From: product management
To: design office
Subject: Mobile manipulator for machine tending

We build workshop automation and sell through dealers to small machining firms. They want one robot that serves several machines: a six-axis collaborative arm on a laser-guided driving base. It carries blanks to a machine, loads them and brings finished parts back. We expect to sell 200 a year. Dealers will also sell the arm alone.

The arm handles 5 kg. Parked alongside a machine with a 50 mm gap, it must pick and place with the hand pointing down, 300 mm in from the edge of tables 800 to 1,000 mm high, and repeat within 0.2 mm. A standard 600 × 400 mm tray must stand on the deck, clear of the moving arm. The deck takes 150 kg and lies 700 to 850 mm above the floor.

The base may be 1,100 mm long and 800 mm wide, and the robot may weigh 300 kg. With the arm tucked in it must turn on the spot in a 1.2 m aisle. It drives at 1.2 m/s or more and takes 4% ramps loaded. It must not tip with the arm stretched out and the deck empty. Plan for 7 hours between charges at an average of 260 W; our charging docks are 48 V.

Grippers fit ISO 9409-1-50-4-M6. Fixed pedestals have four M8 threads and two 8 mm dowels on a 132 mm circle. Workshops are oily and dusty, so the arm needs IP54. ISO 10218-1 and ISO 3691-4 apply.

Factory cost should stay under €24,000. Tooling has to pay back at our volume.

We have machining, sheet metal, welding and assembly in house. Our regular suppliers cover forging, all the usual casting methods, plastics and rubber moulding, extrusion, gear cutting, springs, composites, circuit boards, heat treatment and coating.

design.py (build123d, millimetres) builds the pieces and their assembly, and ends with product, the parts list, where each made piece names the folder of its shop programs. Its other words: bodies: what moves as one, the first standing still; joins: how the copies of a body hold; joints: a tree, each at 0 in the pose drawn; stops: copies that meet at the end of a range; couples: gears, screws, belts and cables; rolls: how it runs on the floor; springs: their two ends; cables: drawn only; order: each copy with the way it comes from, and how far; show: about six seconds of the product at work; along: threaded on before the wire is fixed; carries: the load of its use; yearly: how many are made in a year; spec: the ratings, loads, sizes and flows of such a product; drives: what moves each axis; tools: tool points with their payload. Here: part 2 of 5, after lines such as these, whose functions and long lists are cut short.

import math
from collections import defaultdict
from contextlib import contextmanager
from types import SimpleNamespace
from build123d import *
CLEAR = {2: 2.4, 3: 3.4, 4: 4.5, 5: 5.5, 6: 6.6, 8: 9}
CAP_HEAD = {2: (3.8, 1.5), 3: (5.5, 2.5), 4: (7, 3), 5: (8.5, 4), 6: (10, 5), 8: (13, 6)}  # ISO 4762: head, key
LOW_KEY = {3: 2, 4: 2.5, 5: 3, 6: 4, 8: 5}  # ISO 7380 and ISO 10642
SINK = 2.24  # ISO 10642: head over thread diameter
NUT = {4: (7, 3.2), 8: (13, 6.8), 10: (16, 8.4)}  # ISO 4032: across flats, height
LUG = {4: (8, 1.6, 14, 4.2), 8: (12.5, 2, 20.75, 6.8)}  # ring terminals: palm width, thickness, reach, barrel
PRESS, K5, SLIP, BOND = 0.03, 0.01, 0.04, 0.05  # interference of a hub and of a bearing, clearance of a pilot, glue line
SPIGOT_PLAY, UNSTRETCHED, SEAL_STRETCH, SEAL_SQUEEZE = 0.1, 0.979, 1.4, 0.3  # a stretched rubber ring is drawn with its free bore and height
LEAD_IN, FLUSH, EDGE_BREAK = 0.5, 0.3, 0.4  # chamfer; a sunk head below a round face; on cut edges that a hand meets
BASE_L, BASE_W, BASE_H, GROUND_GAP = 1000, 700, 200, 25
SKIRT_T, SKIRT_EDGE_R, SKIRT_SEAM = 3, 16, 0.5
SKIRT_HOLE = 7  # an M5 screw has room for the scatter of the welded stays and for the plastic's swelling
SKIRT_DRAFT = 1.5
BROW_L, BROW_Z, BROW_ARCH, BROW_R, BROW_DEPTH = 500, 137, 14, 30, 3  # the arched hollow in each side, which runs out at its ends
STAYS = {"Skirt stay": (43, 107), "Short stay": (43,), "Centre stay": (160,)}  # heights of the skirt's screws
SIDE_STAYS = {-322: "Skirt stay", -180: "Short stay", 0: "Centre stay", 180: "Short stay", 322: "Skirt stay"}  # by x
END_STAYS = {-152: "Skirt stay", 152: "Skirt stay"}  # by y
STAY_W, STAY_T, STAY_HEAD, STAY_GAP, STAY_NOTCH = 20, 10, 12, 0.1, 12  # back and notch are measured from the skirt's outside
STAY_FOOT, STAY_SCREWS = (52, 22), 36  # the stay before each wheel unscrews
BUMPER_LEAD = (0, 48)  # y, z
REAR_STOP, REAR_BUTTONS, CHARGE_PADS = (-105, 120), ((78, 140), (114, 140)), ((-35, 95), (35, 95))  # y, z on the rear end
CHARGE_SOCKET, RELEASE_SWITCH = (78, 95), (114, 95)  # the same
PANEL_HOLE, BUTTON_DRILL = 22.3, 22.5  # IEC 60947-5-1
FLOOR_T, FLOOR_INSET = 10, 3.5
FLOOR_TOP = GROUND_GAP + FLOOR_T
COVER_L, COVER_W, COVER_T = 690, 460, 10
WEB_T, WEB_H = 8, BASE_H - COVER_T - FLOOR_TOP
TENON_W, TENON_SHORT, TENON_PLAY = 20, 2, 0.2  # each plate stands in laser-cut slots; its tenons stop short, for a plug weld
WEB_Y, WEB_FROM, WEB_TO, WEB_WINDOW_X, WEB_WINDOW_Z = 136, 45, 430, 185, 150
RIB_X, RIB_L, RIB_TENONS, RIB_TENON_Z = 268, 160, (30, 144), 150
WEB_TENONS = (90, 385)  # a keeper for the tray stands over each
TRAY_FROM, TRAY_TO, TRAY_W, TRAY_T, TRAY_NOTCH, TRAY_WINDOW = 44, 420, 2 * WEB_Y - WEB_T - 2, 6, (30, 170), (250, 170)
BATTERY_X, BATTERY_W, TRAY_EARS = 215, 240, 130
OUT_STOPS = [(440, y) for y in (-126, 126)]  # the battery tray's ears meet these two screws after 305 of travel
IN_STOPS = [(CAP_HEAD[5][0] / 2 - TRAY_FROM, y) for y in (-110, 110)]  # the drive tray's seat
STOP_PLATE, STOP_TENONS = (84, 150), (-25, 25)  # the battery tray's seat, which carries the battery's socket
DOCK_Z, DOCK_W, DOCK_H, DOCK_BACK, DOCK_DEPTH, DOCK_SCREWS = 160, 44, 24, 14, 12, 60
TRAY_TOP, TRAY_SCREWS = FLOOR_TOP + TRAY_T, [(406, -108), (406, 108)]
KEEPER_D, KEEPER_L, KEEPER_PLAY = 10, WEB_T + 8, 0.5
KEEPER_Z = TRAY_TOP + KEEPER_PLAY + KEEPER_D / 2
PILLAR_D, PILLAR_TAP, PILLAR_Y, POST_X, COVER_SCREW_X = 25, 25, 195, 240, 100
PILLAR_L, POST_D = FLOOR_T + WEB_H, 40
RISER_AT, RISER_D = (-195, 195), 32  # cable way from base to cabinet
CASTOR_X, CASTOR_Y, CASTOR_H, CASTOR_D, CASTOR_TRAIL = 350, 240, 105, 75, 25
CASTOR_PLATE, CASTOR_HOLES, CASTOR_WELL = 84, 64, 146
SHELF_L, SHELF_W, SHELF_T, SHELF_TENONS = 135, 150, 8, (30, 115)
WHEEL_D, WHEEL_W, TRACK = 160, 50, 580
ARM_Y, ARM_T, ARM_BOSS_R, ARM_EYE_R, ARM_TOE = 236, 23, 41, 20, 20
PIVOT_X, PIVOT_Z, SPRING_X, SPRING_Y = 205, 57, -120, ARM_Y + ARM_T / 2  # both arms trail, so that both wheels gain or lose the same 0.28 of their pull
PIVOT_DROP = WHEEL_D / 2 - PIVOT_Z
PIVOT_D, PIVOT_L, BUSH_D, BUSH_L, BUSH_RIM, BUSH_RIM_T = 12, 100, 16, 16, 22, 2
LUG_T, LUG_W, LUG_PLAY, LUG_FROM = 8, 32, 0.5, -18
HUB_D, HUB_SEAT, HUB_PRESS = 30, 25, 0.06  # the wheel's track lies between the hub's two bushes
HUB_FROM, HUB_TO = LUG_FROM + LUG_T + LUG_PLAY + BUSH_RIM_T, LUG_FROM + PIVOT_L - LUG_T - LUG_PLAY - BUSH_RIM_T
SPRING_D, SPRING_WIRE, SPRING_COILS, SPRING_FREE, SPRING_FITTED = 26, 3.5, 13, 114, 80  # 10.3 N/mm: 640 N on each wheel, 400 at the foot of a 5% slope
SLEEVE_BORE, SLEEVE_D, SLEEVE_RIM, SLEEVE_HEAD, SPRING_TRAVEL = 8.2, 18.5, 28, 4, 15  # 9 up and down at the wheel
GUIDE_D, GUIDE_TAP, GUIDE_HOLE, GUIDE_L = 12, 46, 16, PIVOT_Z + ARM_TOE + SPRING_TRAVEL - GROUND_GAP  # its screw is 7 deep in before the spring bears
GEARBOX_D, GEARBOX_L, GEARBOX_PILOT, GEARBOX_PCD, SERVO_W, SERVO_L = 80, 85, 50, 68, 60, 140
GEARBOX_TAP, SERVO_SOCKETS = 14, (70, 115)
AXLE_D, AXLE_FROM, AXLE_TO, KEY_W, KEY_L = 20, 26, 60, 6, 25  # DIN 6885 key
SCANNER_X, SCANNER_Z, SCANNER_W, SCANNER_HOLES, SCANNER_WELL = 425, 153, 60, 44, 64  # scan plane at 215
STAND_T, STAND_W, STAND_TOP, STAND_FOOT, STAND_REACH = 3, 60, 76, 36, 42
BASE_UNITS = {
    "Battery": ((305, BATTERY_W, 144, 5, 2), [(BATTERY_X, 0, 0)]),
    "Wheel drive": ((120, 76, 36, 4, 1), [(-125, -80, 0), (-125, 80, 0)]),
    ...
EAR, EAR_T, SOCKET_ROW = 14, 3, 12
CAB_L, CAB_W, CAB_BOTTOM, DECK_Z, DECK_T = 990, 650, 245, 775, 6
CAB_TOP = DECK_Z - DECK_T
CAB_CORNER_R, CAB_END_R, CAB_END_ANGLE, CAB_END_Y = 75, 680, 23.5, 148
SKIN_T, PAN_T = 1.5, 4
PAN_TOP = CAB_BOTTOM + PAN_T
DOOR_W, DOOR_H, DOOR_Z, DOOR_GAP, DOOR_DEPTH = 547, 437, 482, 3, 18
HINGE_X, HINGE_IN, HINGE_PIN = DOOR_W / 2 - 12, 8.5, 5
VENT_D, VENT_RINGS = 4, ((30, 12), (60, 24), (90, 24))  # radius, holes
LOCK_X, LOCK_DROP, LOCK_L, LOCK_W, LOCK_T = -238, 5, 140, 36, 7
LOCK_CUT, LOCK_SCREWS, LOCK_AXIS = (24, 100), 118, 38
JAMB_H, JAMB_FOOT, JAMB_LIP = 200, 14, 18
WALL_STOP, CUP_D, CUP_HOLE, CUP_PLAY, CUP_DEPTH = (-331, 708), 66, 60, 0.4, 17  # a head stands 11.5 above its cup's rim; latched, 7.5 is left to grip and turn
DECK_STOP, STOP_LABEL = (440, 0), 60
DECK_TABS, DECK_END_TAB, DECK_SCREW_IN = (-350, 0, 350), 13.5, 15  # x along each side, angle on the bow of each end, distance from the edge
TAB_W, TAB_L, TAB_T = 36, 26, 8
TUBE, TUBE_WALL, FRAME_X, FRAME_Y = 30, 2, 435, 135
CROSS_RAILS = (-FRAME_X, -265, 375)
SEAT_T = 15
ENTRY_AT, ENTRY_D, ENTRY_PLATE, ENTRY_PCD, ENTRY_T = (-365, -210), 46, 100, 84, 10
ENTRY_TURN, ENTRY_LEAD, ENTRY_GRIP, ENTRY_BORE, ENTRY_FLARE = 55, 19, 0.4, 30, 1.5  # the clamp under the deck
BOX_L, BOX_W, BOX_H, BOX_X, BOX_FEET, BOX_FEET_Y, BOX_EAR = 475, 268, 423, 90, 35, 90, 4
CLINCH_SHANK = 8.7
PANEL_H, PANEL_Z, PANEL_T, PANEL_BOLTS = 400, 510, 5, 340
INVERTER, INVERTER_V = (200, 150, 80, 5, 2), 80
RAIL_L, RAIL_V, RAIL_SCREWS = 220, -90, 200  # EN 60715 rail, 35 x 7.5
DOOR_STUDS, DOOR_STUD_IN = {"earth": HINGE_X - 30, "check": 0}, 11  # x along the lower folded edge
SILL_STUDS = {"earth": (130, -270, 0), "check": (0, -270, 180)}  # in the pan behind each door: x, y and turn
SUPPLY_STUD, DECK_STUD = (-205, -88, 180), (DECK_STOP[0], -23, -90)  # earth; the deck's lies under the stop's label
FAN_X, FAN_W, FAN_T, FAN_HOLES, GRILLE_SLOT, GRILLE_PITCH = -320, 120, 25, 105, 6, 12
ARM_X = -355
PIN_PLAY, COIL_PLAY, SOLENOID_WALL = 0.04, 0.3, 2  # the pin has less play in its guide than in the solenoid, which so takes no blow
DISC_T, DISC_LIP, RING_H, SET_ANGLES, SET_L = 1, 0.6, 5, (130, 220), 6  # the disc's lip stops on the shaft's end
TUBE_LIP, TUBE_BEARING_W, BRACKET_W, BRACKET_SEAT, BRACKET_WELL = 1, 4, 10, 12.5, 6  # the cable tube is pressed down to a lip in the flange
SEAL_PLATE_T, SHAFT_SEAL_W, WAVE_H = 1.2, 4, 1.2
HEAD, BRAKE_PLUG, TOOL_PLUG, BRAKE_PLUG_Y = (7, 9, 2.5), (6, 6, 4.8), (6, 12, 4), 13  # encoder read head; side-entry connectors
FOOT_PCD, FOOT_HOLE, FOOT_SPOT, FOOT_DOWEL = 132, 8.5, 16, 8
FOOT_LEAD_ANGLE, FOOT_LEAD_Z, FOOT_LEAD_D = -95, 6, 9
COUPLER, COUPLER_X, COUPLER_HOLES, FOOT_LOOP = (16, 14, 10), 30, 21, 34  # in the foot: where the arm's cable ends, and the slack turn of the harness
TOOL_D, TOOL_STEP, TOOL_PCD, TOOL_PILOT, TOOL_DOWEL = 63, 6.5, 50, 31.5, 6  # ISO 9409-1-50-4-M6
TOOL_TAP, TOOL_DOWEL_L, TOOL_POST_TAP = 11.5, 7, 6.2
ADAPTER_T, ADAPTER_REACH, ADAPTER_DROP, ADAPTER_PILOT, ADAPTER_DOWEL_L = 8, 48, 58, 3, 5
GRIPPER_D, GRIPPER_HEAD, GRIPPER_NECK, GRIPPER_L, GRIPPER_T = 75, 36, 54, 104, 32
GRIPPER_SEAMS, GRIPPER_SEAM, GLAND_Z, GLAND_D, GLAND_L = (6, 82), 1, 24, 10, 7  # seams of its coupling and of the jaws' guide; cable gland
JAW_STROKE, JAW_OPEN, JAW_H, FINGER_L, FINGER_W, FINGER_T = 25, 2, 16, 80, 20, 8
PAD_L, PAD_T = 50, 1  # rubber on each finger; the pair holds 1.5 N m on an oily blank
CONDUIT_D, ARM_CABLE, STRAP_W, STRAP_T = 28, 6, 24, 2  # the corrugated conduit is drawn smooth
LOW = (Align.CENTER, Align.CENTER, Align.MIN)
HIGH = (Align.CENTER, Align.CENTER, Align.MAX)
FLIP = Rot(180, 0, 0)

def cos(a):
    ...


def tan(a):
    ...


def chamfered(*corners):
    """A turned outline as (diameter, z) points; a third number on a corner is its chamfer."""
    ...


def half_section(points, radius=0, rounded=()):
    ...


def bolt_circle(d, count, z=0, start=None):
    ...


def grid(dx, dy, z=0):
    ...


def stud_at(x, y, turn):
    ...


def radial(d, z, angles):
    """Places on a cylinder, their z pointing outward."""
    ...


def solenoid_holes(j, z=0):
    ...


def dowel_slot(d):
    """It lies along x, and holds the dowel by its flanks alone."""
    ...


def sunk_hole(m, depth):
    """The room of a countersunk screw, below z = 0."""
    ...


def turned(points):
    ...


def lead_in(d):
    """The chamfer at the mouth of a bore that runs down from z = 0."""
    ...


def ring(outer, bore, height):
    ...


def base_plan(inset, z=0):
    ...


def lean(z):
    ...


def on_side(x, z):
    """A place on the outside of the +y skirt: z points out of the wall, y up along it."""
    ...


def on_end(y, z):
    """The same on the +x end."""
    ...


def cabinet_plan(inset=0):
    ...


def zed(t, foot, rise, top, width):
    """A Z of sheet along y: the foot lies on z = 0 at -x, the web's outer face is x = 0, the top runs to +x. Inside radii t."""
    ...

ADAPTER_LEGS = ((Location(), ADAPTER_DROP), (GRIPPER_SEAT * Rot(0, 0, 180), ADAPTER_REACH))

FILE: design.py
def adapter_leg(reach):
    """A leg's outline about the middle of its face; the heel lies at -x."""
    with BuildSketch() as plan:
        Circle(TOOL_D / 2)
        Rectangle(reach, TOOL_D, align=(Align.MAX, Align.CENTER))
    return plan.sketch


def make_adapter():
    """An angle between two ISO 9409-1-50-4-M6 faces, each with its pilot and a radial slot for the dowel. z = 0 lies on the tool flange."""
    with BuildPart() as adapter:
        for face, reach in ADAPTER_LEGS:
            extrude(face * adapter_leg(reach), ADAPTER_T)
            with Locations(face):
                add(turned(chamfered((0, -ADAPTER_PILOT), (TOOL_PILOT - SLIP, -ADAPTER_PILOT, LEAD_IN), (TOOL_PILOT - SLIP, 0), (0, 0))))
                with Locations(*bolt_circle(TOOL_PCD, 4)):
                    Cylinder(CLEAR[6] / 2, ADAPTER_T, align=LOW, mode=Mode.SUBTRACT)
            extrude(face * Pos(TOOL_PCD / 2, 0) * dowel_slot(TOOL_DOWEL), ADAPTER_DOWEL_L, mode=Mode.SUBTRACT)  # blind, so that the dowel is captive
    return adapter.part


FINGER_SCREWS = [Pos(JAW_H / 2 - 1, 0) * at for at in grid(0, 10, FINGER_T)]


def make_finger():
    """It lies along x from the jaw; z = 0 is the gripping face."""
    with BuildPart() as finger:
        with BuildSketch():
            RectangleRounded(FINGER_L, FINGER_W, 2, align=(Align.MIN, Align.CENTER))
        extrude(amount=FINGER_T)
        with Locations(*FINGER_SCREWS):
            Hole(2)
    return finger.part


# ================================================================ made pieces of the base
HALVES = (Location(), Rot(0, 0, 180))
DRIVE = Pos(0, ARM_Y, WHEEL_D / 2) * Rot(-90, 0, 0)  # the gearbox's face: z outboard, y down
STAND = Pos(SCANNER_X, -STAND_REACH, FLOOR_TOP) * Rot(0, 0, 90)
STAND_SCREWS = [Pos(-STAND_FOOT + 12, 0, STAND_T) * at for at in grid(0, 36)]
STAY_SEAT = Pos(0, BASE_W / 2 - FLOOR_INSET - LEAD_IN - STAY_FOOT[1] / 2, FLOOR_TOP)
PILLARS = grid(2 * POST_X, 2 * PILLAR_Y, GROUND_GAP) + grid(2 * COVER_SCREW_X, 2 * PILLAR_Y, GROUND_GAP)
GUIDES = [Pos(SPRING_X, s * SPRING_Y, GROUND_GAP) for s in (1, -1)]
PIVOTS = [Pos(PIVOT_X, 0, -PIVOT_DROP) * half * DRIVE for half in HALVES]


def upright(x, y, turn=0):
    """A plate's place on the floor, by its middle plane; y is up."""
    return Pos(x, y, FLOOR_TOP) * Rot(0, 0, turn) * Rot(90, 0, 0) * Pos(0, 0, -WEB_T / 2)


def stay_place(on_wall, along):
    """A stay stands edgewise behind the skirt: x points inward from the base's outline, y up from its lower edge."""
    return on_wall(along, GROUND_GAP) * Rot(SKIRT_DRAFT, 0, 0) * Rot(0, 90, 0) * Pos(0, 0, -STAY_T / 2)


CORNERS = [(half * upright(0, s * WEB_Y), half * upright(RIB_X, s * (WEB_Y + WEB_T / 2), s * 90),  # web, rib and castor shelf
            half * Pos(RIB_X + WEB_T / 2, s * (WEB_Y + WEB_T / 2), CASTOR_H + SHELF_T / 2) * Rot(90 - s * 90, 0, 0) * Pos(0, 0, -SHELF_T / 2)) for half in HALVES for s in (1, -1)]
LUGS = [upright(PIVOT_X, s * (ARM_Y + LUG_FROM + y)) for s in (1, -1) for y in (LUG_T / 2, PIVOT_L - LUG_T / 2)]
WELDED_STAYS = [(name, half * stay_place(wall, along)) for half in HALVES for wall, stays in ((on_side, SIDE_STAYS), (on_end, END_STAYS)) for along, name in stays.items() if along]
TRAY_STOP = upright(TRAY_FROM - WEB_T / 2, 0, 90)
DOCK = Pos(0, DOCK_Z - FLOOR_TOP, WEB_T)  # on the tray stop
DOCK_REACH = BATTERY_X - BASE_UNITS["Battery"][0][0] / 2 - TRAY_FROM + DOCK_DEPTH


def tenons(along_x=(), along_y=(), below=FLOOR_T):
    """Tenons under the x axis, into a plate of the thickness below, and left of the y axis, into a web or rib."""
    with BuildSketch() as plan:
        for x in along_x:
            with Locations((x, 0)):
                Rectangle(TENON_W, 2 * (below - TENON_SHORT))
        for y in along_y:
            with Locations((0, y)):
                Rectangle(2 * (WEB_T - TENON_SHORT), TENON_W)
    return plan.sketch


def slot(turn=0):
    with BuildSketch() as plan:
        Rectangle(TENON_W + TENON_PLAY, WEB_T + TENON_PLAY, rotation=turn)
    return plan.sketch


def ear_holes(length, width, height, m, count):
    return grid(length + EAR + 2, (count - 1) * (width - 40), EAR_T)


def tray_units(which):
    return [name for name in BASE_UNITS if (name == "Battery") == (which == "Battery")]


def tray_taps(which):
    """Place and thread of each tapped hole in a tray; the drive tray lies turned about, in the rear bay."""
    half = HALVES[which != "Battery"]
    holes = [(half * Pos(x, y) * Rot(0, 0, turn) * at, size[3]) for size, places in map(BASE_UNITS.get, tray_units(which)) for x, y, turn in places for at in ear_holes(*size)]
    return [(at.position.X, at.position.Y, m) for at, m in holes]


def chassis_taps():
    """The same in the chassis floor."""
    holes = [*[(Pos(*at), 6) for at in TRAY_SCREWS], *[(STAND * at, 5) for at in STAND_SCREWS], *[(STAY_SEAT * at, 5) for at in grid(STAY_SCREWS, 0)]]
    return [((half * at).position.X, (half * at).position.Y, m) for half in HALVES for at, m in holes] + [(*at, 5) for at in IN_STOPS + OUT_STOPS]


def make_chassis_floor():
    plates = [(TRAY_STOP, STOP_TENONS), *[(at, [0]) for at in LUGS], *[pair for web, rib, _ in CORNERS for pair in ((web, WEB_TENONS), (rib, RIB_TENONS))]]
    with BuildPart() as floor:
        extrude(base_plan(FLOOR_INSET), FLOOR_T, dir=(0, 0, 1))
        with BuildSketch():
            with Locations(*grid(2 * CASTOR_X, 2 * CASTOR_Y)):
                Circle(CASTOR_WELL / 2)
            for width, start in ((WHEEL_D - 10, ARM_Y - 6), (GEARBOX_PILOT, ARM_Y - GEARBOX_L - 5)):  # wheel and swing arm, gearbox
                end = (TRACK + WHEEL_W) / 2 + 5
                with Locations(*grid(0, start + end)):
                    RectangleRounded(width, end - start, 8)
        extrude(amount=FLOOR_T, mode=Mode.SUBTRACT)
        with Locations((0, 0, -GROUND_GAP)):
            with Locations(*[at * Pos(x, 0, WEB_T / 2) for at, row in plates for x in row]):
                Box(TENON_W + TENON_PLAY, 2 * FLOOR_T, WEB_T + TENON_PLAY, mode=Mode.SUBTRACT)
            with Locations(*[at * Pos(0, 0, STAY_T / 2) for _, at in WELDED_STAYS]):
                Box(2 * STAY_NOTCH, 2 * FLOOR_T, STAY_T + TENON_PLAY, mode=Mode.SUBTRACT)
            for places, d in ((PILLARS, PILLAR_D), (GUIDES, GUIDE_D)):  # they go through, and stand on the welding table
                with Locations(*places):
                    Hole((d + TENON_PLAY) / 2)
        for x, y, m in chassis_taps():
            with Locations((x, y)):
                Hole(m / 2)
    return floor.part


def make_chassis_web():
    with BuildPart() as web:
        with BuildSketch():
            with Locations((WEB_FROM, 0)):
                Rectangle(WEB_TO - WEB_FROM, WEB_H - 1, align=Align.MIN)
            add(tenons(WEB_TENONS))
            with Locations((0, -FLOOR_TOP)):
                with Locations((WEB_WINDOW_X, WEB_WINDOW_Z)):
                    SlotOverall(90, 44, mode=Mode.SUBTRACT)
                with Locations((RIB_X, RIB_TENON_Z)):
                    add(slot(90), mode=Mode.SUBTRACT)
                with Locations(*[(RIB_X + WEB_T / 2 + x, CASTOR_H + SHELF_T / 2) for x in SHELF_TENONS]):
                    add(slot(), mode=Mode.SUBTRACT)
                with Locations(*[(x, KEEPER_Z) for x in WEB_TENONS]):
                    Circle((KEEPER_D + TENON_PLAY) / 2, mode=Mode.SUBTRACT)
        extrude(amount=WEB_T)
    return web.part


def make_chassis_rib():
    with BuildPart() as rib:
        with BuildSketch():
            Polygon((0, 0), (RIB_L, 0), (RIB_L, WEB_H - 60), (RIB_L - 70, WEB_H - 1), (0, WEB_H - 1), align=None)
            add(tenons(RIB_TENONS, [RIB_TENON_Z - FLOOR_TOP]))
            with Locations(*[(x, CASTOR_H + SHELF_T / 2 - FLOOR_TOP) for x in SHELF_TENONS]):
                add(slot(), mode=Mode.SUBTRACT)
        extrude(amount=WEB_T)
    return rib.part


def make_castor_shelf():
    """Its corner at the origin lies in the angle between a web and a rib."""
    with BuildPart() as shelf:
        with BuildSketch() as plan:
            Rectangle(SHELF_L, SHELF_W, align=Align.MIN)
            fillet(plan.vertices().sort_by_distance((SHELF_L, SHELF_W, 0))[0], 20)
            add(tenons(SHELF_TENONS, SHELF_TENONS, WEB_T))
        extrude(amount=SHELF_T)
        with Locations((CASTOR_X - RIB_X - WEB_T / 2, CASTOR_Y - WEB_Y - WEB_T / 2)):
            with GridLocations(CASTOR_HOLES, CASTOR_HOLES, 2, 2):
                Hole(CLEAR[8] / 2)
    return shelf.part


def make_tapped_bar(d, length, depth):
    with BuildPart() as bar:
        Cylinder(d / 2, length, align=LOW)
        with Locations((0, 0, length)):
            Cylinder(4, depth, align=HIGH, mode=Mode.SUBTRACT)
    return bar.part


def make_pivot_lug():
    with BuildPart() as lug:
        with BuildSketch():
            Rectangle(LUG_W, PIVOT_Z - FLOOR_TOP, align=(Align.CENTER, Align.MIN))
            add(tenons([0]))
            with Locations((0, PIVOT_Z - FLOOR_TOP)):
                Circle(LUG_W / 2)
                Circle(PIVOT_D / 2, mode=Mode.SUBTRACT)
        extrude(amount=LUG_T)
    return lug.part


def stay_edge(z):
    """The point of a stay's leaning edge at a height above the ground."""
    return lean(z) + (SKIRT_T + STAY_GAP) / cos(SKIRT_DRAFT), z - GROUND_GAP


def stay_holes(name):
    return [Pos(lean(z), z - GROUND_GAP, STAY_T / 2) * Rot(0, 0, -SKIRT_DRAFT) * Rot(0, -90, 0) * Pos(0, 0, -SKIRT_T - STAY_GAP) for z in STAYS[name]]


def make_stay(name):
    """Its heel stands on the floor or on a foot, and its toe in a notch of their edge."""
    seat = FLOOR_TOP + STAY_T * (name == "Centre stay")
    toe, top, heel = stay_edge(seat - FLOOR_T + TENON_SHORT), stay_edge(max(STAYS[name]) + STAY_HEAD), seat - GROUND_GAP
    with BuildPart() as stay:
        with BuildSketch() as plan:
            Polygon(toe, (STAY_NOTCH, toe[1]), (STAY_NOTCH, heel), (STAY_W, heel), (STAY_W, top[1]), top, align=None)
            fillet(plan.vertices().group_by(Axis.Y)[-1], 4)
            if name == "Centre stay":  # it passes behind the skirt's hollow
                with Locations((lean(BROW_Z) + BROW_DEPTH - BROW_R, BROW_Z - GROUND_GAP)):
                    Circle(BROW_R + SKIRT_T + 1, mode=Mode.SUBTRACT)
        extrude(amount=STAY_T)
        with Locations(*stay_holes(name)):
            Hole(2.5)
    return stay.part


def make_stay_foot():
    with BuildPart() as foot:
        with BuildSketch():
            RectangleRounded(*STAY_FOOT, 3)
            with Locations((0, BASE_W / 2 - STAY_SEAT.position.Y)):
                Rectangle(STAY_T + TENON_PLAY, 2 * STAY_NOTCH, mode=Mode.SUBTRACT)
        extrude(amount=STAY_T)
        with Locations(*grid(STAY_SCREWS, 0)):
            Hole(CLEAR[5] / 2)
    return foot.part


def make_tray(which):
    """It slides in between two webs and under their keepers; the notch clears the scanner's stand."""
    with BuildPart() as tray:
        with BuildSketch() as plan:
            with Locations(((TRAY_FROM + TRAY_TO) / 2, 0)):
                Rectangle(TRAY_TO - TRAY_FROM, TRAY_W)
            with Locations((TRAY_TO, 0)):
                Rectangle(*TRAY_NOTCH, align=(Align.MAX, Align.CENTER), mode=Mode.SUBTRACT)
            if which == "Battery":
                with Locations((BATTERY_X, 0)):
                    Rectangle(*TRAY_WINDOW, mode=Mode.SUBTRACT)
                with Locations((TRAY_EARS, 0)), Locations(*grid(0, TRAY_W)):  # only its ears have the full width
                    Rectangle(TRAY_TO, TRAY_W - BATTERY_W, align=(Align.MIN, Align.CENTER), mode=Mode.SUBTRACT)
            fillet([v for v in plan.vertices() if v.X > TRAY_FROM + 1], 2)
            fillet(plan.vertices().group_by(Axis.X)[0], 8)
        extrude(amount=TRAY_T)
        with Locations(*TRAY_SCREWS):
            Hole(CLEAR[6] / 2)
        for x, y, m in tray_taps(which):
            with Locations((x, y)):
                Hole(m / 2)
    return tray.part


def make_tray_keeper():
    with BuildPart() as keeper:
        Cylinder(KEEPER_D / 2, KEEPER_L, align=LOW)
    return keeper.part


def make_tray_stop():
    with BuildPart() as stop:
        with BuildSketch() as plan:
            Rectangle(*STOP_PLATE, align=(Align.CENTER, Align.MIN))
            fillet(plan.vertices().group_by(Axis.Y)[-1], 8)
            add(tenons(STOP_TENONS))
            with Locations((0, DOCK.position.Y)):
                RectangleRounded(DOCK_W + 1, DOCK_H + 1, 2, mode=Mode.SUBTRACT)
        extrude(amount=WEB_T)
        with Locations(DOCK), Locations(*grid(DOCK_SCREWS, 0)):
            Hole(2)
    return stop.part


def swing_arm_plan():
    """About the axle, with y down. The toe's underside is level with the pivot."""
    nose, tip, sole = PIVOT_X + ARM_EYE_R, SPRING_X - 16, PIVOT_DROP
    with BuildSketch() as plan:
        Polygon((tip, sole), (tip, sole - ARM_TOE), (SPRING_X + 25, sole - ARM_TOE), (-35, -ARM_BOSS_R), (35, -ARM_BOSS_R), (PIVOT_X - 15, sole - ARM_EYE_R), (nose, sole - ARM_EYE_R),
                (nose, sole + ARM_EYE_R), (PIVOT_X - 15, sole + ARM_EYE_R), (65, 32), (35, ARM_BOSS_R), (-35, ARM_BOSS_R), (SPRING_X + 30, sole), align=None)
        fillet([v for v in plan.vertices() if v.X > SPRING_X], 12)
        fillet([v for v in plan.vertices() if v.X < SPRING_X], 2)
    return plan.sketch


ARM_BORES = (((0, 0), GEARBOX_PILOT), ((PIVOT_X, PIVOT_DROP), HUB_SEAT))


def make_swing_arm():
    """Both faces are alike, so that it serves the left wheel and the right."""
    with BuildPart() as arm:
        extrude(swing_arm_plan(), ARM_T, dir=(0, 0, 1))
        for at, d in ARM_BORES:
            with Locations(at):
                Hole(d / 2)
                with Locations(FLIP, Pos(0, 0, ARM_T)):
                    add(lead_in(d), mode=Mode.SUBTRACT)
        with Locations(*bolt_circle(GEARBOX_PCD, 4)):
            Hole(CLEAR[6] / 2)
        with Locations(Pos(SPRING_X, PIVOT_DROP, ARM_T / 2) * Rot(90, 0, 0)):
            Cylinder(GUIDE_HOLE / 2, ARM_TOE, align=LOW, mode=Mode.SUBTRACT)
    return arm.part


def pivot_hub_outline():
    c, seat, nose = LEAD_IN, HUB_SEAT + HUB_PRESS, HUB_SEAT - 2 * SPIGOT_PLAY
    return chamfered((BUSH_D, HUB_FROM, c), (nose, HUB_FROM, c), (nose, -1), (seat, 0), (seat, ARM_T), (HUB_D, ARM_T), (HUB_D, HUB_TO, c), (BUSH_D, HUB_TO, c))


def make_pivot_hub():
    return turned(pivot_hub_outline())


def make_wheel_spring():
    return ring(SPRING_D, SPRING_D - 2 * SPRING_WIRE, SPRING_FITTED)


def spring_sleeve_outline():
    low = SPRING_TRAVEL - SPRING_FITTED
    return chamfered((SLEEVE_BORE, low), (SLEEVE_D, low, LEAD_IN), (SLEEVE_D, 0), (SLEEVE_RIM, 0), (SLEEVE_RIM, SLEEVE_HEAD, LEAD_IN), (SLEEVE_BORE, SLEEVE_HEAD))


def make_spring_sleeve():
    return turned(spring_sleeve_outline())


def make_scanner_stand():
    with BuildPart() as stand:
        add(zed(STAND_T, STAND_FOOT, SCANNER_Z - FLOOR_TOP, STAND_TOP, STAND_W))
        with Locations(*STAND_SCREWS):
            Hole(CLEAR[5] / 2)
        with Locations((STAND_REACH, 0)):
            with Locations(*grid(0, SCANNER_HOLES)):
                Hole(CLEAR[4] / 2)
    return stand.part


def make_base_cover():
    with BuildPart() as cover:
        with BuildSketch():
            RectangleRounded(COVER_L - 2, COVER_W - 2, 3)
            with Locations(*grid(2 * POST_X, 2 * PILLAR_Y)):
                Circle(CLEAR[8] / 2, mode=Mode.SUBTRACT)
            with Locations(RISER_AT):
                Circle(RISER_D / 2, mode=Mode.SUBTRACT)
        extrude(amount=COVER_T)
        with Locations(*grid(2 * COVER_SCREW_X, 2 * PILLAR_Y, COVER_T)):
            add(sunk_hole(8, COVER_T), mode=Mode.SUBTRACT)
    return cover.part


def skirt_body(which, inset, low=GROUND_GAP):
    top = BASE_H - inset
    with BuildPart() as body:
        loft([base_plan(inset + lean(low), low).face(), base_plan(inset + lean(top), top).face()], ruled=True)
        fillet(body.edges().group_by(Axis.Z)[-1], SKIRT_EDGE_R - inset)
        if which == "side":
            add(brow(inset), mode=Mode.SUBTRACT)
    return body.part


def brow(wall):
    """The round that presses the hollow into the +y skirt, grown by the wall."""
    ends = [on_side(s * BROW_L / 2, BROW_Z - BROW_ARCH) * Pos(0, 0, BROW_R + 0.2) for s in (-1, 1)]
    with BuildPart() as hollow:
        with BuildLine() as arch:
            ThreePointArc(ends[0].position, (on_side(0, BROW_Z) * Pos(0, 0, BROW_R - BROW_DEPTH)).position, ends[1].position)
        with BuildSketch(Plane(arch.line @ 0, z_dir=arch.line % 0)):
            Circle(BROW_R + wall)
        sweep()
    return hollow.part


SIDE_SEATS = [on_side(x, z) for x, name in SIDE_STAYS.items() for z in STAYS[name]]
END_SEATS = [on_end(y, z) for y, name in END_STAYS.items() for z in STAYS[name]]


def skirt_holes(which):
    """Place and diameter of each hole in the wall of a skirt section."""
    if which == "side":
        return [(at, SKIRT_HOLE) for at in SIDE_SEATS]
    holes = [(at, SKIRT_HOLE) for at in END_SEATS + [on_end(*BUMPER_LEAD)]]
    if which == "rear":
        holes += [(on_end(*at), BUTTON_DRILL) for at in (*REAR_BUTTONS, CHARGE_SOCKET, RELEASE_SWITCH)] + [(on_end(*at), CLEAR[8]) for at in CHARGE_PADS]
    return holes


def make_skirt(which):
    with BuildPart() as skirt:
        add(skirt_body(which, 0))
        add(skirt_body(which, SKIRT_T, GROUND_GAP - 5), mode=Mode.SUBTRACT)
        if which == "side":
            with Locations((0, COVER_W / 2)):
                Box(COVER_L - 2 * SKIRT_SEAM, BASE_W, 4 * BASE_H, align=(Align.CENTER, Align.MIN, Align.CENTER), mode=Mode.INTERSECT)
        else:
            split(bisect_by=Plane.YZ.offset(COVER_L / 2), keep=Keep.TOP)
            with Locations((SCANNER_X, 0, BASE_H)):
                Hole(SCANNER_WELL / 2, 10)
        for at, d in skirt_holes(which) + [(on_end(*REAR_STOP), CUP_HOLE + CUP_PLAY)] * (which == "rear"):
            with Locations(at):
                Hole(d / 2, 6)
    return skirt.part


def post_outline():
    return chamfered((CLEAR[8], 0), (POST_D, 0, 1), (POST_D, CAB_BOTTOM - BASE_H, 1), (CLEAR[8], CAB_BOTTOM - BASE_H))


def make_post():
    return turned(post_outline())


# ================================================================ made pieces of the cabinet
BOX_SCREWS = [Pos(BOX_X, 0) * at for at in grid(BOX_L + 24, 2 * BOX_FEET_Y)]

PAN_STUDS = [half * stud_at(*at) for half in HALVES for at in SILL_STUDS.values()] + [stud_at(*SUPPLY_STUD), stud_at(*DECK_STUD)]
SEAT_FROM, SEAT_TO = CROSS_RAILS[0] + TUBE / 2, CROSS_RAILS[1] - TUBE / 2
TUBE_LENGTHS = {"Frame upright": CAB_TOP - PAN_TOP, "Frame rail": 2 * FRAME_X - TUBE, "Frame cross rail": 2 * FRAME_Y - TUBE}


def make_cabinet_pan():
    with BuildPart() as pan:
        extrude(cabinet_plan(SKIN_T), PAN_T)
        with Locations(*grid(2 * POST_X, 2 * PILLAR_Y)):
            Hole(CLEAR[8] / 2)
        with Locations(RISER_AT):
            Hole(RISER_D / 2)
        with Locations(*BOX_SCREWS):
            Hole(CLINCH_SHANK / 2)
        with Locations(*PAN_STUDS):
            Hole(2)
        with Locations(*[Pos(FAN_X, 0) * at for at in grid(FAN_HOLES, FAN_HOLES)]):
            Hole(2)
        with BuildSketch():  # the fan's inlet
            for k in range(-4, 5):
                with Locations((FAN_X, k * GRILLE_PITCH)):
                    SlotOverall(round(2 * math.sqrt((FAN_W / 2 - 4) ** 2 - (k * GRILLE_PITCH) ** 2)), GRILLE_SLOT)
        extrude(amount=PAN_T, mode=Mode.SUBTRACT)
    return pan.part


def make_frame_tube(length):
    with BuildPart() as tube:
        with BuildSketch():
            RectangleRounded(TUBE, TUBE, TUBE_WALL + 1)
            RectangleRounded(TUBE - 2 * TUBE_WALL, TUBE - 2 * TUBE_WALL, 1, mode=Mode.SUBTRACT)
        extrude(amount=length)
    return tube.part


def make_arm_seat():
    with BuildPart() as seat:
        with Locations(((SEAT_FROM + SEAT_TO) / 2 - ARM_X, 0)):
            Box(SEAT_TO - SEAT_FROM, 2 * FRAME_Y - TUBE, SEAT_T, align=LOW)
        with Locations(*bolt_circle(FOOT_PCD, 4)):
            Hole(4)
    return seat.part


def make_cabinet_skin():
    """The half on the -y side; two are welded together at the middle of the ends."""
    with BuildPart() as skin:
        with BuildSketch(Plane.XY.offset(CAB_BOTTOM)):
            add(cabinet_plan())
            add(cabinet_plan(SKIN_T), mode=Mode.SUBTRACT)
            Rectangle(2 * CAB_L, CAB_W, align=(Align.CENTER, Align.MIN), mode=Mode.SUBTRACT)
        extrude(amount=CAB_TOP - CAB_BOTTOM)
        extrude(Plane.XZ * skin_openings(), CAB_W, mode=Mode.SUBTRACT)
    return skin.part


def skin_openings():
    with BuildSketch() as openings:
        with Locations((0, DOOR_Z)):
            RectangleRounded(DOOR_W + 2 * DOOR_GAP, DOOR_H + 2 * DOOR_GAP, 1)
        with Locations(WALL_STOP):
            Circle((CUP_HOLE + CUP_PLAY) / 2)
    return openings.sketch


def make_tab(reach, m):
    """A lug that is welded on at y = 0, with a tapped hole."""
    with BuildPart() as tab:
        with BuildSketch() as plan:
            Rectangle(TAB_W, TAB_L, align=(Align.CENTER, Align.MIN))
            fillet(plan.vertices().group_by(Axis.Y)[-1], 5)
        extrude(amount=TAB_T)
        with Locations((0, reach)):
            Hole(m / 2)
    return tab.part


SCREW_TAB, HINGE_TAB = (DECK_SCREW_IN - SKIN_T, 5), (HINGE_IN - SKIN_T, 4)
BOW_CENTRE, BOW_SEAT = (CAB_L / 2 - CAB_END_R, CAB_END_R * tan(CAB_END_ANGLE / 2) - CAB_END_Y), math.sqrt((CAB_END_R - SKIN_T) ** 2 - (TAB_W / 2) ** 2)
SKIN_TABS = [Pos(x, SKIN_T - CAB_W / 2) for x in DECK_TABS] + [Pos(s * BOW_CENTRE[0], BOW_CENTRE[1]) * Rot(0, 0, s * (90 - DECK_END_TAB)) * Pos(0, -BOW_SEAT) for s in (-1, 1)]
DECK_SCREWS = [half * at * Pos(0, SCREW_TAB[0]) for half in HALVES for at in SKIN_TABS]
PANEL_SPAN = 2 * (FRAME_Y - SCREW_TAB[0]) - TUBE


def door_stud(kind):
    """Its z points up from the door's lower edge, its x into the cabinet."""
    return Plane((DOOR_STUDS[kind], -DOOR_H / 2, -DOOR_STUD_IN), x_dir=(0, 0, -1), z_dir=(0, 1, 0)).location


def door_openings():
    with BuildSketch() as openings:
        Circle(VENT_D / 2)
        for radius, count in VENT_RINGS:
            with PolarLocations(radius, count):
                Circle(VENT_D / 2)
        with Locations((LOCK_X, -LOCK_DROP)):
            RectangleRounded(LOCK_CUT[0] + 0.6, LOCK_CUT[1] + 0.6, 2)
            with Locations(*grid(0, LOCK_SCREWS)):
                Circle(CLEAR[4] / 2)
    return openings.sketch


def make_door():
    """A tray with its face on z = 0 and four edges folded to -z."""
    t = SKIN_T
    with BuildPart() as door:
        Box(DOOR_W - 4 * t, DOOR_H - 4 * t, t, align=HIGH)
        for plane, span, length in ((Plane.XZ, DOOR_W, DOOR_H), (Plane.YZ, DOOR_H, DOOR_W)):
            with BuildSketch(plane):
                RectangleRounded(span, 3 * DOOR_DEPTH, 2 * t, align=(Align.CENTER, Align.MAX))
                with Locations((0, -t)):
                    RectangleRounded(span - 2 * t, 3 * DOOR_DEPTH, t, align=(Align.CENTER, Align.MAX), mode=Mode.SUBTRACT)
                Rectangle(2 * span, 2 * DOOR_DEPTH, mode=Mode.INTERSECT)
            extrude(amount=length / 2 - 2 * t, both=True)
        extrude(door_openings(), -t, mode=Mode.SUBTRACT)
        with Locations(Pos(HINGE_X, 0, -HINGE_IN) * Rot(90, 0, 0)):
            Hole(HINGE_PIN / 2 + 0.15)
        with Locations(*map(door_stud, DOOR_STUDS)):
            Cylinder(2, t, align=LOW, mode=Mode.SUBTRACT)
    return door.part


def make_door_jamb():
    return zed(SKIN_T, JAMB_FOOT, DOOR_DEPTH, JAMB_LIP, JAMB_H)


def panel_taps():
    return [(at.position.X, at.position.Y + INVERTER_V, 5) for at in ear_holes(*INVERTER)] + [(s * RAIL_SCREWS / 2, RAIL_V, 4) for s in (-1, 1)]


def make_electrical_panel():
    with BuildPart() as panel:
        with BuildSketch():
            RectangleRounded(2 * FRAME_Y + TUBE, PANEL_H, 5)
            with Locations(*grid(PANEL_SPAN, PANEL_BOLTS)):
                Circle(CLEAR[6] / 2, mode=Mode.SUBTRACT)
        extrude(amount=PANEL_T)
        for x, y, m in panel_taps():
            with Locations((x, y)):
                Hole(m / 2)
    return panel.part


ENTRY = Pos(*ENTRY_AT) * Rot(0, 0, ENTRY_TURN)
ENTRY_SCREWS = [ENTRY * at for at in bolt_circle(ENTRY_PCD, 4)]
COUPLER_SEAT = Pos(ARM_X, 0) * Rot(0, 0, FOOT_LEAD_ANGLE) * Pos(COUPLER_X, 0)
COUPLER_SCREWS = [COUPLER_SEAT * at for at in grid(0, COUPLER_HOLES)]


def make_deck():
    with BuildPart() as deck:
        extrude(cabinet_plan(), DECK_T)
        chamfer(deck.edges().group_by(Axis.Z)[-1], 2 * LEAD_IN)
        with Locations(stud_at(*DECK_STUD)):
            Hole(2)
        with Locations((ARM_X, 0)):
            with Locations(*bolt_circle(FOOT_PCD, 4)):
                Hole(CLEAR[8] / 2)
            with Locations(*grid(FOOT_PCD, 0)):
                Hole(FOOT_DOWEL / 2)
        with Locations(*COUPLER_SCREWS):
            Hole(1.5)
        with Locations(ENTRY_AT):
            Hole(ENTRY_D / 2)
        with Locations(DECK_STOP):
            Hole(PANEL_HOLE / 2)
        with Locations(*[at * Pos(0, 0, DECK_T) for at in DECK_SCREWS]):
            add(sunk_hole(5, DECK_T), mode=Mode.SUBTRACT)
        with Locations(*[at * Pos(0, 0, DECK_T) for at in ENTRY_SCREWS]):
            add(sunk_hole(4, DECK_T), mode=Mode.SUBTRACT)
    return deck.part


def make_entry_clamp():
    """Two halves under the deck grip the arm's cable and, beside it, let the conduit slide; they come off to let the plugs through."""
    with BuildPart() as clamp:
        revolve(half_section(chamfered((ENTRY_BORE, 0, ENTRY_FLARE), (ENTRY_PLATE, 0), (ENTRY_PLATE, ENTRY_T), (ENTRY_BORE, ENTRY_T, ENTRY_FLARE))), Axis.Z)
        with BuildSketch():
            with Locations((ENTRY_LEAD - 4, 0)):
                SlotOverall(8 + ARM_CABLE, ARM_CABLE - ENTRY_GRIP)
        extrude(amount=ENTRY_T, mode=Mode.SUBTRACT)
        split(bisect_by=Plane.XZ.offset(-0.3), keep=Keep.BOTTOM)
        with Locations(*bolt_circle(ENTRY_PCD, 4)[:2]):
            Hole(2)
    return clamp.part


# ================================================================ bought pieces
def hexagon(across, z):
    with BuildSketch(Plane.XY.offset(z)) as plan:
        RegularPolygon(across / 2, 6, major_radius=False)
    return plan.sketch


def make_screw(standard, m, length):
    tip = [(0, -length), (0.8 * m, -length), (m, 0.1 * m - length)]
    if standard == "ISO4762":
        head, key, top = [(m, 0), (CAP_HEAD[m][0], 0), (CAP_HEAD[m][0], m)], CAP_HEAD[m][1], m
    elif standard == "ISO7380":
        head, key, top = [(m, 0), (1.9 * m, 0), (1.75 * m, 0.22 * m), (0.9 * m, 0.55 * m)], LOW_KEY[m], 0.55 * m
    else:
        head, key, top = [(m, (1 - SINK) * m / 2), (SINK * m, 0)], LOW_KEY[m], 0
    with BuildPart() as screw:
        revolve(half_section([*tip, *head, (0, top)]), Axis.Z)
        extrude(hexagon(key, top), -0.42 * m, mode=Mode.SUBTRACT)
    return screw.part


def make_hex_screw(m, length, head):
    with BuildPart() as screw:
        extrude(hexagon(NUT[m][0], 0), head)
        revolve(half_section(chamfered((0, 0), (NUT[m][0] / cos(30), 0, 0.8), (NUT[m][0] / cos(30), head, 0.8), (0, head))), Axis.Z, mode=Mode.INTERSECT)
        revolve(half_section(chamfered((0, -length), (m, -length, 0.6), (m, 0), (0, 0))), Axis.Z)
    return screw.part


def make_clinch_nut():
    return turned([(6, -0.9), (CLINCH_SHANK, -0.9), (CLINCH_SHANK, 0), (11, 0), (11, 4), (6, 4)])


def make_pivot_bush():
    """Its flange, which takes the thrust, lies on the hub's end at z = 0."""
    bore, low = PIVOT_D + 0.03, BUSH_RIM_T - BUSH_L
    return turned(chamfered((bore, low, 0.3), (BUSH_D + PRESS, low, LEAD_IN), (BUSH_D + PRESS, 0), (BUSH_RIM, 0), (BUSH_RIM, BUSH_RIM_T), (bore, BUSH_RIM_T, 0.3)))


def make_set_screw():
    with BuildPart() as screw:
        revolve(half_section(chamfered((0, -SET_L), (3, -SET_L, 0.35), (3, 0), (0, 0))), Axis.Z)
        extrude(hexagon(1.5, 0), -2, mode=Mode.SUBTRACT)
    return screw.part


def make_nut(m, thin=False, insert=0):
    """insert is the height of a lock nut's collar."""
    across, height = NUT[m]
    with BuildPart() as nut:
        extrude(hexagon(across, 0), m / 2 if thin else height)
        if insert:
            Cylinder(0.45 * across, height + insert, align=LOW)
        Hole(m / 2)
    return nut.part


def make_stud(length):
    """A flush self-clinching M4 stud; the head, which sinks into the sheet, is left off"""
    return turned(chamfered((0, 0), (4, 0), (4, length, 0.45), (0, length)))


def make_lug(m):
    width, t, reach, barrel = LUG[m]
    with BuildPart() as lug:
        Cylinder(width / 2, t, align=LOW)
        Box(0.7 * reach, 0.8 * barrel, t, align=(Align.MIN, Align.CENTER, Align.MIN))
        with Locations(Pos(reach, 0, barrel / 2 + 0.1) * Rot(0, 90, 0)):
            Cylinder(barrel / 2, 0.45 * reach, align=HIGH)
        Hole(m / 2 + 0.2)
    return lug.part


def make_circlip(j):
    """DIN 471, as it lies in its groove."""
    inner = j.groove_d / 2
    with BuildPart() as clip:
        with BuildSketch():
            with Locations((0, 0.2 * j.clip_w)):
                Circle(inner + 0.8 * j.clip_w)
            Rectangle(2.8 * j.clip_lug, inner + j.clip_lug, align=(Align.CENTER, Align.MAX))
            Circle(inner + j.clip_lug, mode=Mode.INTERSECT)
            Circle(inner, mode=Mode.SUBTRACT)
            Rectangle(j.clip_lug - 0.2, j.journal, align=(Align.CENTER, Align.MAX), mode=Mode.SUBTRACT)
            with Locations((0, -inner - 0.4 * j.clip_lug)), Locations(*grid(1.85 * j.clip_lug, 0)):
                Circle(0.23 * j.clip_lug, mode=Mode.SUBTRACT)
        extrude(amount=j.clip_t)
    return clip.part


def make_shoulder_screw(d, length, m, thread, head, head_h):
    """ISO 7379. The shoulder's end lies on z = 0."""
    with BuildPart() as screw:
        revolve(half_section(chamfered((0, -thread), (m, -thread, 0.4), (m, 0), (d - 0.03, 0), (d - 0.03, length), (head, length), (head, length + head_h, 0.4), (0, length + head_h))), Axis.Z)
        extrude(hexagon(d / 2, length + head_h), -head_h / 2, mode=Mode.SUBTRACT)
    return screw.part


def make_dowel(d, length):
    return turned(chamfered((0, 0), (d, 0, d / 10), (d, length, d / 10), (0, length)))


def make_standoff(length):
    with BuildPart() as standoff:
        Cylinder(3.245, length, align=LOW)
        chamfer(standoff.edges().filter_by(GeomType.CIRCLE), 0.44)
        extrude(Rot(0, 0, 30) * hexagon(5.5, 0), length, mode=Mode.INTERSECT)
        revolve(half_section(chamfered((0, -6), (3, -6, 0.3), (3, -0.75), (2.35, -0.75), (2.35, 0), (0, 0))), Axis.Z)
        with Locations((0, 0, length)):
            Cylinder(1.5, 6, align=HIGH, mode=Mode.SUBTRACT)
    return standoff.part


def wave_turn(outer, bore, t, height):
    """Three waves; each is drawn as flats and ramps"""
    levels = (0, 0, height - t, height - t)
    with BuildPart() as washer:
        for k in range(12):
            a, b = levels[k % 4], levels[(k + 1) % 4]
            sections = []
            for n in range(3):
                with BuildSketch(Plane.XZ.rotated((0, 0, 30 * k + 15 * n)), mode=Mode.PRIVATE) as section:
                    with Locations((bore / 2, a + (b - a) * n / 2)):
                        Rectangle((outer - bore) / 2, t, align=Align.MIN)
                sections.append(section.sketch.face())
            loft(sections)
    return washer.part


def make_bearing_spring(j):
    """It is higher than its room by the squeeze."""
    return wave_turn(j.bearing_d - 0.4, j.bearing_d - 4.5, j.preload_t, WAVE_H + j.wave_squeeze)


def make_brake_spring(j):
    """Its turns lie crest to crest; each is drawn closed, and all a few tenths higher than fitted"""
    rise = (j.spring_h + j.wave_squeeze - BOND) / j.spring_turns
    with BuildPart() as spring:
        for k in range(j.spring_turns):
            with Locations(Pos(0, 0, k * rise) * Rot(0, 0, 62 * k)):
                add(wave_turn(j.clutch_d - 0.2 * (k % 2), j.journal + 0.8 + 0.2 * (k % 2), j.spring_t, rise + BOND))
    return spring.part


def bearing_ring(bore, land, outer, width, inner):
    if inner:
        return turned(chamfered((bore, 0, 0.3), (land, 0), (land, width), (bore, width, 0.3)))
    return turned(chamfered((land + 0.2, 0), (outer, 0, 0.3), (outer, width, 0.3), (land + 0.2, width)))


def make_bearing_ring(j, inner):
    """Sealed on both sides; the front one keeps the gear's grease out of the hollow shaft. The seals are left off"""
    return bearing_ring(j.journal, j.inner_ring, j.bearing_d, j.bearing_w, inner)


def make_tube_bearing_ring(j, inner):
    return bearing_ring(j.tube_journal, j.steady_ring, j.steady_d + K5, TUBE_BEARING_W, inner)


def make_shaft_seal(j):
    """Its back lies on z = 0; its lip points down, to the grease."""
    outer, lip, w = j.seal_d + SEAL_SQUEEZE / 2, j.waist - SEAL_SQUEEZE, SHAFT_SEAL_W
    return turned(chamfered((j.waist + 1, 0), (lip, 1 - w), (j.waist + 1.2, 0.6 - w), (j.waist + 2.2, -1.2), (outer - 2.4, -1.2), (outer - 2.4, -w), (outer, -w), (outer, 0, LEAD_IN)))


def race(j, side):
    """The V groove of the crossed roller bearing, rising: side is 1 in the outer ring, -1 in the inner."""
    middle, half = (j.ring_z + j.gear_top - 3) / 2, j.gear_d / 30
    return [(j.race_d + side * 0.4, middle - half), (j.race_d + side * (0.4 + 2 * half), middle), (j.race_d + side * 0.4, middle + half)]


def make_gear_ring(j):
    """The outer ring of the gear's crossed roller bearing."""
    with BuildPart() as outer:
        revolve(half_section(chamfered((j.race_d + 0.4, j.ring_z), *race(j, 1), (j.race_d + 0.4, j.gear_top - 3), (j.gear_d - SLIP, j.gear_top - 3), (j.gear_d - SLIP, j.ring_z))), Axis.Z)
        with Locations(*bolt_circle(j.ring_pcd, j.ring_screws)):
            Hole(CLEAR[j.screw] / 2)
    return outer.part


def make_circular_spline(j):
    """The gear's output: circular spline, the bearing's inner ring and, as one ring, its rollers."""
    rollers = [(d - 0.8, z) for d, z in race(j, 1)]
    with BuildPart() as spline:
        revolve(half_section(chamfered((j.teeth_d + 0.2, j.gear_z), (j.spline_d - SLIP, j.gear_z, LEAD_IN), (j.spline_d - SLIP, j.ring_z), (j.race_d - 0.4, j.ring_z), *rollers, (j.race_d - 0.4, j.gear_top - 4),
                                       (j.teeth_d + 3, j.gear_top - 4), (j.teeth_d + 3, j.ring_z), (j.teeth_d + 0.2, j.ring_z))), Axis.Z)
        with Locations(*bolt_circle(j.out_pcd, j.out_screws, j.gear_z, 0)):
            Cylinder(j.screw / 2, 7, align=LOW, mode=Mode.SUBTRACT)
    return spline.part


def make_flexspline(j):
    """A hat whose fine teeth are drawn as a smooth face."""
    outer, inner, top = j.teeth_d - 0.2, j.teeth_d - 1.8, j.gear_top
    with BuildPart() as hat:
        revolve(half_section(chamfered((inner, j.gear_z + 1), (outer, j.gear_z + 1), (outer, top - 2), (j.race_d + 2, top - 2), (j.race_d + 2, top - 3), (j.gear_d - SLIP, top - 3),
                                       (j.gear_d - SLIP, top, LEAD_IN), (j.race_d + 2, top), (j.race_d + 2, top - 1.2), (inner, top - 1.2))), Axis.Z)
        with Locations(*bolt_circle(j.ring_pcd, j.ring_screws)):
            Hole(CLEAR[j.screw] / 2)
    return hat.part


def make_wave_generator(j):
    bore, outer, low, top = j.gear_bore, j.teeth_d - 2.1, j.gear_z + 1.5, j.gear_z + j.spline_w + 1
    balls, gap = 0.85 * outer, 0.05 * outer
    return turned(chamfered((bore, low, 0.3), (balls - gap, low), (balls - gap, low + 1), (balls + gap, low + 1), (balls + gap, low), (outer, low), (outer, top),
                            (balls + gap, top), (balls + gap, top - 1), (balls - gap, top - 1), (balls - gap, top), (bore, top, LEAD_IN)))


def make_stator(j):
    outer, inner = j.stator_d - 2 * j.stator_rim, j.gap_d + 2.6
    with BuildPart() as stator:
        revolve(half_section(chamfered((j.gap_d, 0), (inner, 0), (inner, -j.winding, 1), (outer, -j.winding, 1), (outer, 0), (j.stator_d, 0), (j.stator_d, j.stack), (outer, j.stack),
                                       (outer, j.stack + j.winding, 1), (inner, j.stack + j.winding, 1), (inner, j.stack), (j.gap_d, j.stack))), Axis.Z)
        with Locations((0, 0, -j.winding), (0, 0, j.stack + j.winding)):
            with PolarLocations((outer + inner) / 4, 18, start_angle=10):  # between the coils
                Box((outer - inner) / 2 + 2, 1, 1.5 * j.winding, mode=Mode.SUBTRACT)
    return stator.part


def make_rotor(j):
    outer = j.gap_d / 2 - 0.6
    with BuildPart() as rotor:
        with Locations((0, 0, j.stack / 2)):
            Cylinder(outer, j.stack + 4)
            with PolarLocations(outer, 16):  # between the magnets
                Box(4, 0.5, j.stack + 4, mode=Mode.SUBTRACT)
        Hole(j.rotor_bore / 2)
        chamfer(rotor.edges(Select.LAST).filter_by(GeomType.CIRCLE), LEAD_IN)
    return rotor.part


def make_seal_ring(j):
    """Only its greased lip runs on the housing's mouth."""
    bore, outer, lip, gap = j.boss - SEAL_STRETCH, j.neck + 0.5, j.neck - 2, j.mouth_z - j.collar
    return turned([(bore, 0), (outer, 0), (outer, gap - 0.3), (lip + 1.6, gap - 0.3), (lip + 0.6, gap + SEAL_SQUEEZE), (lip - 0.6, gap + SEAL_SQUEEZE), (lip - 1.6, gap - 0.3), (bore, gap - 0.3)])


def make_seam_band(j):
    return ring(j.neck + 2 * j.band_t, UNSTRETCHED * (j.neck - 2 * j.band_t), j.band_w)


def make_encoder_disc(j):
    """Its dished hub is pushed on until the lip meets the shaft's end, and pulls off again for work on the brake."""
    bore, dish, seat, top = j.journal + K5 - PRESS, j.bracket_d + 1, j.shaft_end - j.disc_z, j.disc_top - j.disc_z
    return turned(chamfered((bore, 0, 0.2), (dish + 2, 0), (dish + 2, top - DISC_T), (j.disc_d, top - DISC_T), (j.disc_d, top), (dish, top), (dish, seat + DISC_LIP),
                            (j.shaft_bore, seat + DISC_LIP), (j.shaft_bore, seat), (bore, seat)))


def set_screw_at(d):
    return radial(d, RING_H / 2, SET_ANGLES)


def make_encoder_ring(j):
    """Its sleeve passes the board and stands on the tube's bearing, which sets the gap to the read head."""
    low, sleeve = j.steady_z + TUBE_BEARING_W - j.magnet_z, j.tube_journal + 1.5
    with BuildPart() as hub:
        revolve(half_section(chamfered((j.tube_journal, low, 0.3), (sleeve, low), (sleeve, 0), (j.magnet_d, 0), (j.magnet_d, RING_H), (j.tube_journal, RING_H))), Axis.Z)
        with Locations(*set_screw_at(j.magnet_d)):
            Cylinder(1.5, j.magnet_d / 2, align=HIGH, mode=Mode.SUBTRACT)
    return hub.part


def make_read_head():
    with BuildPart() as head:
        Box(*HEAD, align=LOW)
    return head.part


def make_connector(length, width, height):
    """A latched plug in its keyed socket, which stands on z = 0."""
    with BuildPart() as connector:
        Box(length, width, 0.6 * height, align=LOW)
        Box(length - 1, width - 1, height, align=LOW)
        with Locations((length / 2 - 0.5, 0, 0.3 * height)):
            Box(2, width / 3, 0.6 * height, align=LOW)
    return connector.part


def make_bus_connector(j):
    """Two plugs side by side: 48 V and ground in the first, the bus's A and B in the second."""
    with BuildPart() as connector:
        add(make_connector(*j.plug))
        with Locations((0, 0, j.plug[2])):
            Box(2 * j.plug[0], 0.4, 0.4 * j.plug[2], align=HIGH, mode=Mode.SUBTRACT)
    return connector.part


def make_foot_coupler():
    """With the plugs of the arm's cable in its +x end, and those of the base joint's harness in the other."""
    length, width, height = COUPLER
    with BuildPart() as coupler:
        Box(length - 6, width, height, align=LOW)
        Box(8, COUPLER_HOLES + 7, EAR_T, align=LOW)
        with Locations(*grid(0, width / 2, FOOT_LEAD_Z)):
            Box(length, width / 2 - 1, height / 2)
        with Locations(*grid(0, COUPLER_HOLES)):
            Hole(CLEAR[3] / 2)
    return coupler.part


def make_solenoid(j):
    mouth, room, depth = j.pin_d + COIL_PLAY, j.pin_d + 1 + COIL_PLAY, j.solenoid_l - SOLENOID_WALL
    with BuildPart() as solenoid:
        Box(j.solenoid_l, j.solenoid_w, j.solenoid_h, align=LOW)
        Box(5, j.solenoid_w + 10, 1, align=LOW)
        with Locations(*solenoid_holes(j)):
            Hole(CLEAR[2] / 2)
        with Locations(Pos(-j.solenoid_l / 2, 0, j.solenoid_h / 2) * Rot(0, 90, 0)):
            add(turned([(0, 0), (mouth, 0), (mouth, SOLENOID_WALL), (room, SOLENOID_WALL), (room, depth), (0, depth)]), mode=Mode.SUBTRACT)
    return solenoid.part


def make_brake_pin(j):
    """Drawn pulled in, along z from its tip; the unit's spring pushes it out by its stroke when the power is off."""
    d, neck, end = j.pin_d - PIN_PLAY, j.guide_w + SOLENOID_WALL + j.stroke, j.guide_w + j.solenoid_l - SOLENOID_WALL
    return turned(chamfered((0, 0), (d, 0, 0.2), (d, neck), (j.pin_d + 1, neck), (j.pin_d + 1, end), (0, end)))


def make_tool_socket():
    """IEC 61076-2-104, eight pins."""
    return turned([(0, -8), (8, -8), (8, 0), (10, 0), (10, 2), (8, 2), (8, 7), (5.5, 7), (5.5, 3), (0, 3)])


def gripper_case(inset=0):
    with BuildPart() as case:
        Cylinder(GRIPPER_D / 2 - inset, GRIPPER_L, align=HIGH)
        chamfer(case.edges().filter_by(GeomType.CIRCLE), 1.5)
        with BuildSketch(Plane.XZ):
            Polygon((GRIPPER_T / 2 - inset, -GRIPPER_L - 1), (GRIPPER_D / 2 + 1, -GRIPPER_L - 1), (GRIPPER_D / 2 + 1, -GRIPPER_HEAD), (GRIPPER_T / 2 - inset, -GRIPPER_NECK), align=None)
            mirror(about=Plane.YZ)
        extrude(amount=GRIPPER_D, both=True, mode=Mode.SUBTRACT)
    return case.part


def make_gripper():
    """Its flange, to ISO 9409-1-50-4-M6, lies on z = 0; the jaws run along y under it."""
    with BuildPart() as body:
        add(gripper_case())
        with Locations(*[(0, 0, -z) for z in GRIPPER_SEAMS]):
            Cylinder(GRIPPER_D, GRIPPER_SEAM, mode=Mode.SUBTRACT)
        add(gripper_case(GRIPPER_SEAM))
        with Locations(*radial(GRIPPER_D, -GLAND_Z, [90])):
            add(turned(chamfered((0, -2), (GLAND_D, -2), (GLAND_D, GLAND_L, 2), (0, GLAND_L))))
        Cylinder(TOOL_PILOT / 2, ADAPTER_PILOT + 1, align=HIGH, mode=Mode.SUBTRACT)
        add(lead_in(TOOL_PILOT), mode=Mode.SUBTRACT)
        with Locations((-TOOL_PCD / 2, 0)):
            Cylinder(TOOL_DOWEL / 2, TOOL_DOWEL_L, align=HIGH, mode=Mode.SUBTRACT)
        with Locations((0, 0, -GRIPPER_L)):  # T slot of the jaws
            Box(12.2, 2 * (JAW_STROKE + 8), 4, align=LOW, mode=Mode.SUBTRACT)
        with Locations((0, 0, 4 - GRIPPER_L)):
            Box(18.2, 2 * (JAW_STROKE + 8), 5.2, align=LOW, mode=Mode.SUBTRACT)
        with Locations(*bolt_circle(TOOL_PCD, 4)):
            Cylinder(3, 10, align=HIGH, mode=Mode.SUBTRACT)
    return body.part


JAW_SCREWS = [Pos(x, FINGER_T + 5, -JAW_H / 2 - 3) * Rot(-90, 0, 0) for x in (-5, 5)]


def make_jaw():
    """z = 0 is the gripper's underside, y = 0 the plane of the finger's face."""
    inward = (Align.CENTER, Align.MIN, Align.MIN)
    with BuildPart() as jaw:
        with Locations((0, 0, 4.1)):
            Box(18, 8, 5, align=inward)
        with Locations((0, 0, -1)):
            Box(12, 8, 6, align=inward)
        with Locations((0, 0, -4)):
            Box(FINGER_W, FINGER_T + 5, 3.8, align=inward)
        with Locations((0, FINGER_T, -JAW_H - 1)):
            Box(FINGER_W, 5, JAW_H - 1, align=inward)
        with Locations(*JAW_SCREWS):
            Hole(CLEAR[4] / 2)
    return jaw.part


def make_finger_pad():
    with BuildPart() as pad:
        with BuildSketch():
            RectangleRounded(PAD_L, FINGER_W - 2, 2)
        extrude(amount=-PAD_T)
    return pad.part


def strap_reach(d):
    return (d + CONDUIT_D) / 2 + 1


def make_strap(d, width=STRAP_W):
    """A band round a tube of diameter d and the conduit, which lies at +x."""
    turn = math.degrees(math.acos((d - CONDUIT_D - 2) / 2 / strap_reach(d)))
    with BuildPart() as strap:
        with BuildSketch():
            for grow, mode in ((STRAP_T, Mode.ADD), (0, Mode.SUBTRACT)):
                big, small = d / 2 + grow, CONDUIT_D / 2 + 1 + grow
                with BuildLine():
                    a = CenterArc((0, 0), big, turn, 360 - 2 * turn)
                    b = CenterArc((strap_reach(d), 0), small, -turn, 2 * turn)
                    Line(a @ 1, b @ 0)
                    Line(b @ 1, a @ 0)
                make_face(mode=mode)
        extrude(amount=width / 2, both=True)
    return strap.part


def make_gear_motor():
    """The gearbox's face lies on z = 0, the servo with its brake and encoder below it."""
    with BuildPart() as case:
        Cylinder(GEARBOX_D / 2, GEARBOX_L, align=HIGH)
        Cylinder((GEARBOX_PILOT - SLIP) / 2, 3, align=LOW)
        with BuildSketch(Plane.XY.offset(-GEARBOX_L)):
            RectangleRounded(SERVO_W, SERVO_W, 8)
        extrude(amount=-SERVO_L)
        with Locations(*[(0, -SERVO_W / 2, -GEARBOX_L - z) for z in SERVO_SOCKETS]):  # power and encoder sockets
            Box(22, 24, 18)
        with Locations((0, 0, 3)):
            Cylinder(12.55, 33, align=HIGH, mode=Mode.SUBTRACT)
        with Locations(*bolt_circle(GEARBOX_PCD, 4)):
            Cylinder(3, GEARBOX_TAP, align=HIGH, mode=Mode.SUBTRACT)
    return case.part


KEY_AT = Pos(AXLE_D / 2 - 3.5, 0, (AXLE_FROM + AXLE_TO) / 2) * Rot(0, 90, 0)


def make_key():
    with BuildPart() as key:
        with BuildSketch():
            SlotOverall(KEY_L, KEY_W)
        extrude(amount=KEY_W)
    return key.part


def make_gear_motor_shaft():
    with BuildPart() as shaft:
        revolve(half_section(chamfered((0, -29.9), (25, -29.9), (25, AXLE_FROM), (AXLE_D, AXLE_FROM), (AXLE_D, AXLE_TO, 1), (6, AXLE_TO), (6, AXLE_TO - 16), (0, AXLE_TO - 16))), Axis.Z)
        with Locations(KEY_AT):
            add(make_key(), mode=Mode.SUBTRACT)
    return shaft.part


def make_drive_wheel():
    low = (TRACK - WHEEL_W) / 2 - ARM_Y
    top, hub = low + WHEEL_W, AXLE_TO + 1
    with BuildPart() as wheel:
        revolve(half_section(chamfered((AXLE_D, AXLE_FROM, LEAD_IN), (44, AXLE_FROM), (44, low + 14), (120, low + 14), (124, low), (WHEEL_D, low, 3), (WHEEL_D, top, 3), (124, top), (120, hub), (AXLE_D, hub))), Axis.Z)
        with Locations((AXLE_D / 2, 0, AXLE_FROM)):
            Box(5.6, KEY_W, WHEEL_W, align=LOW, mode=Mode.SUBTRACT)
    return wheel.part
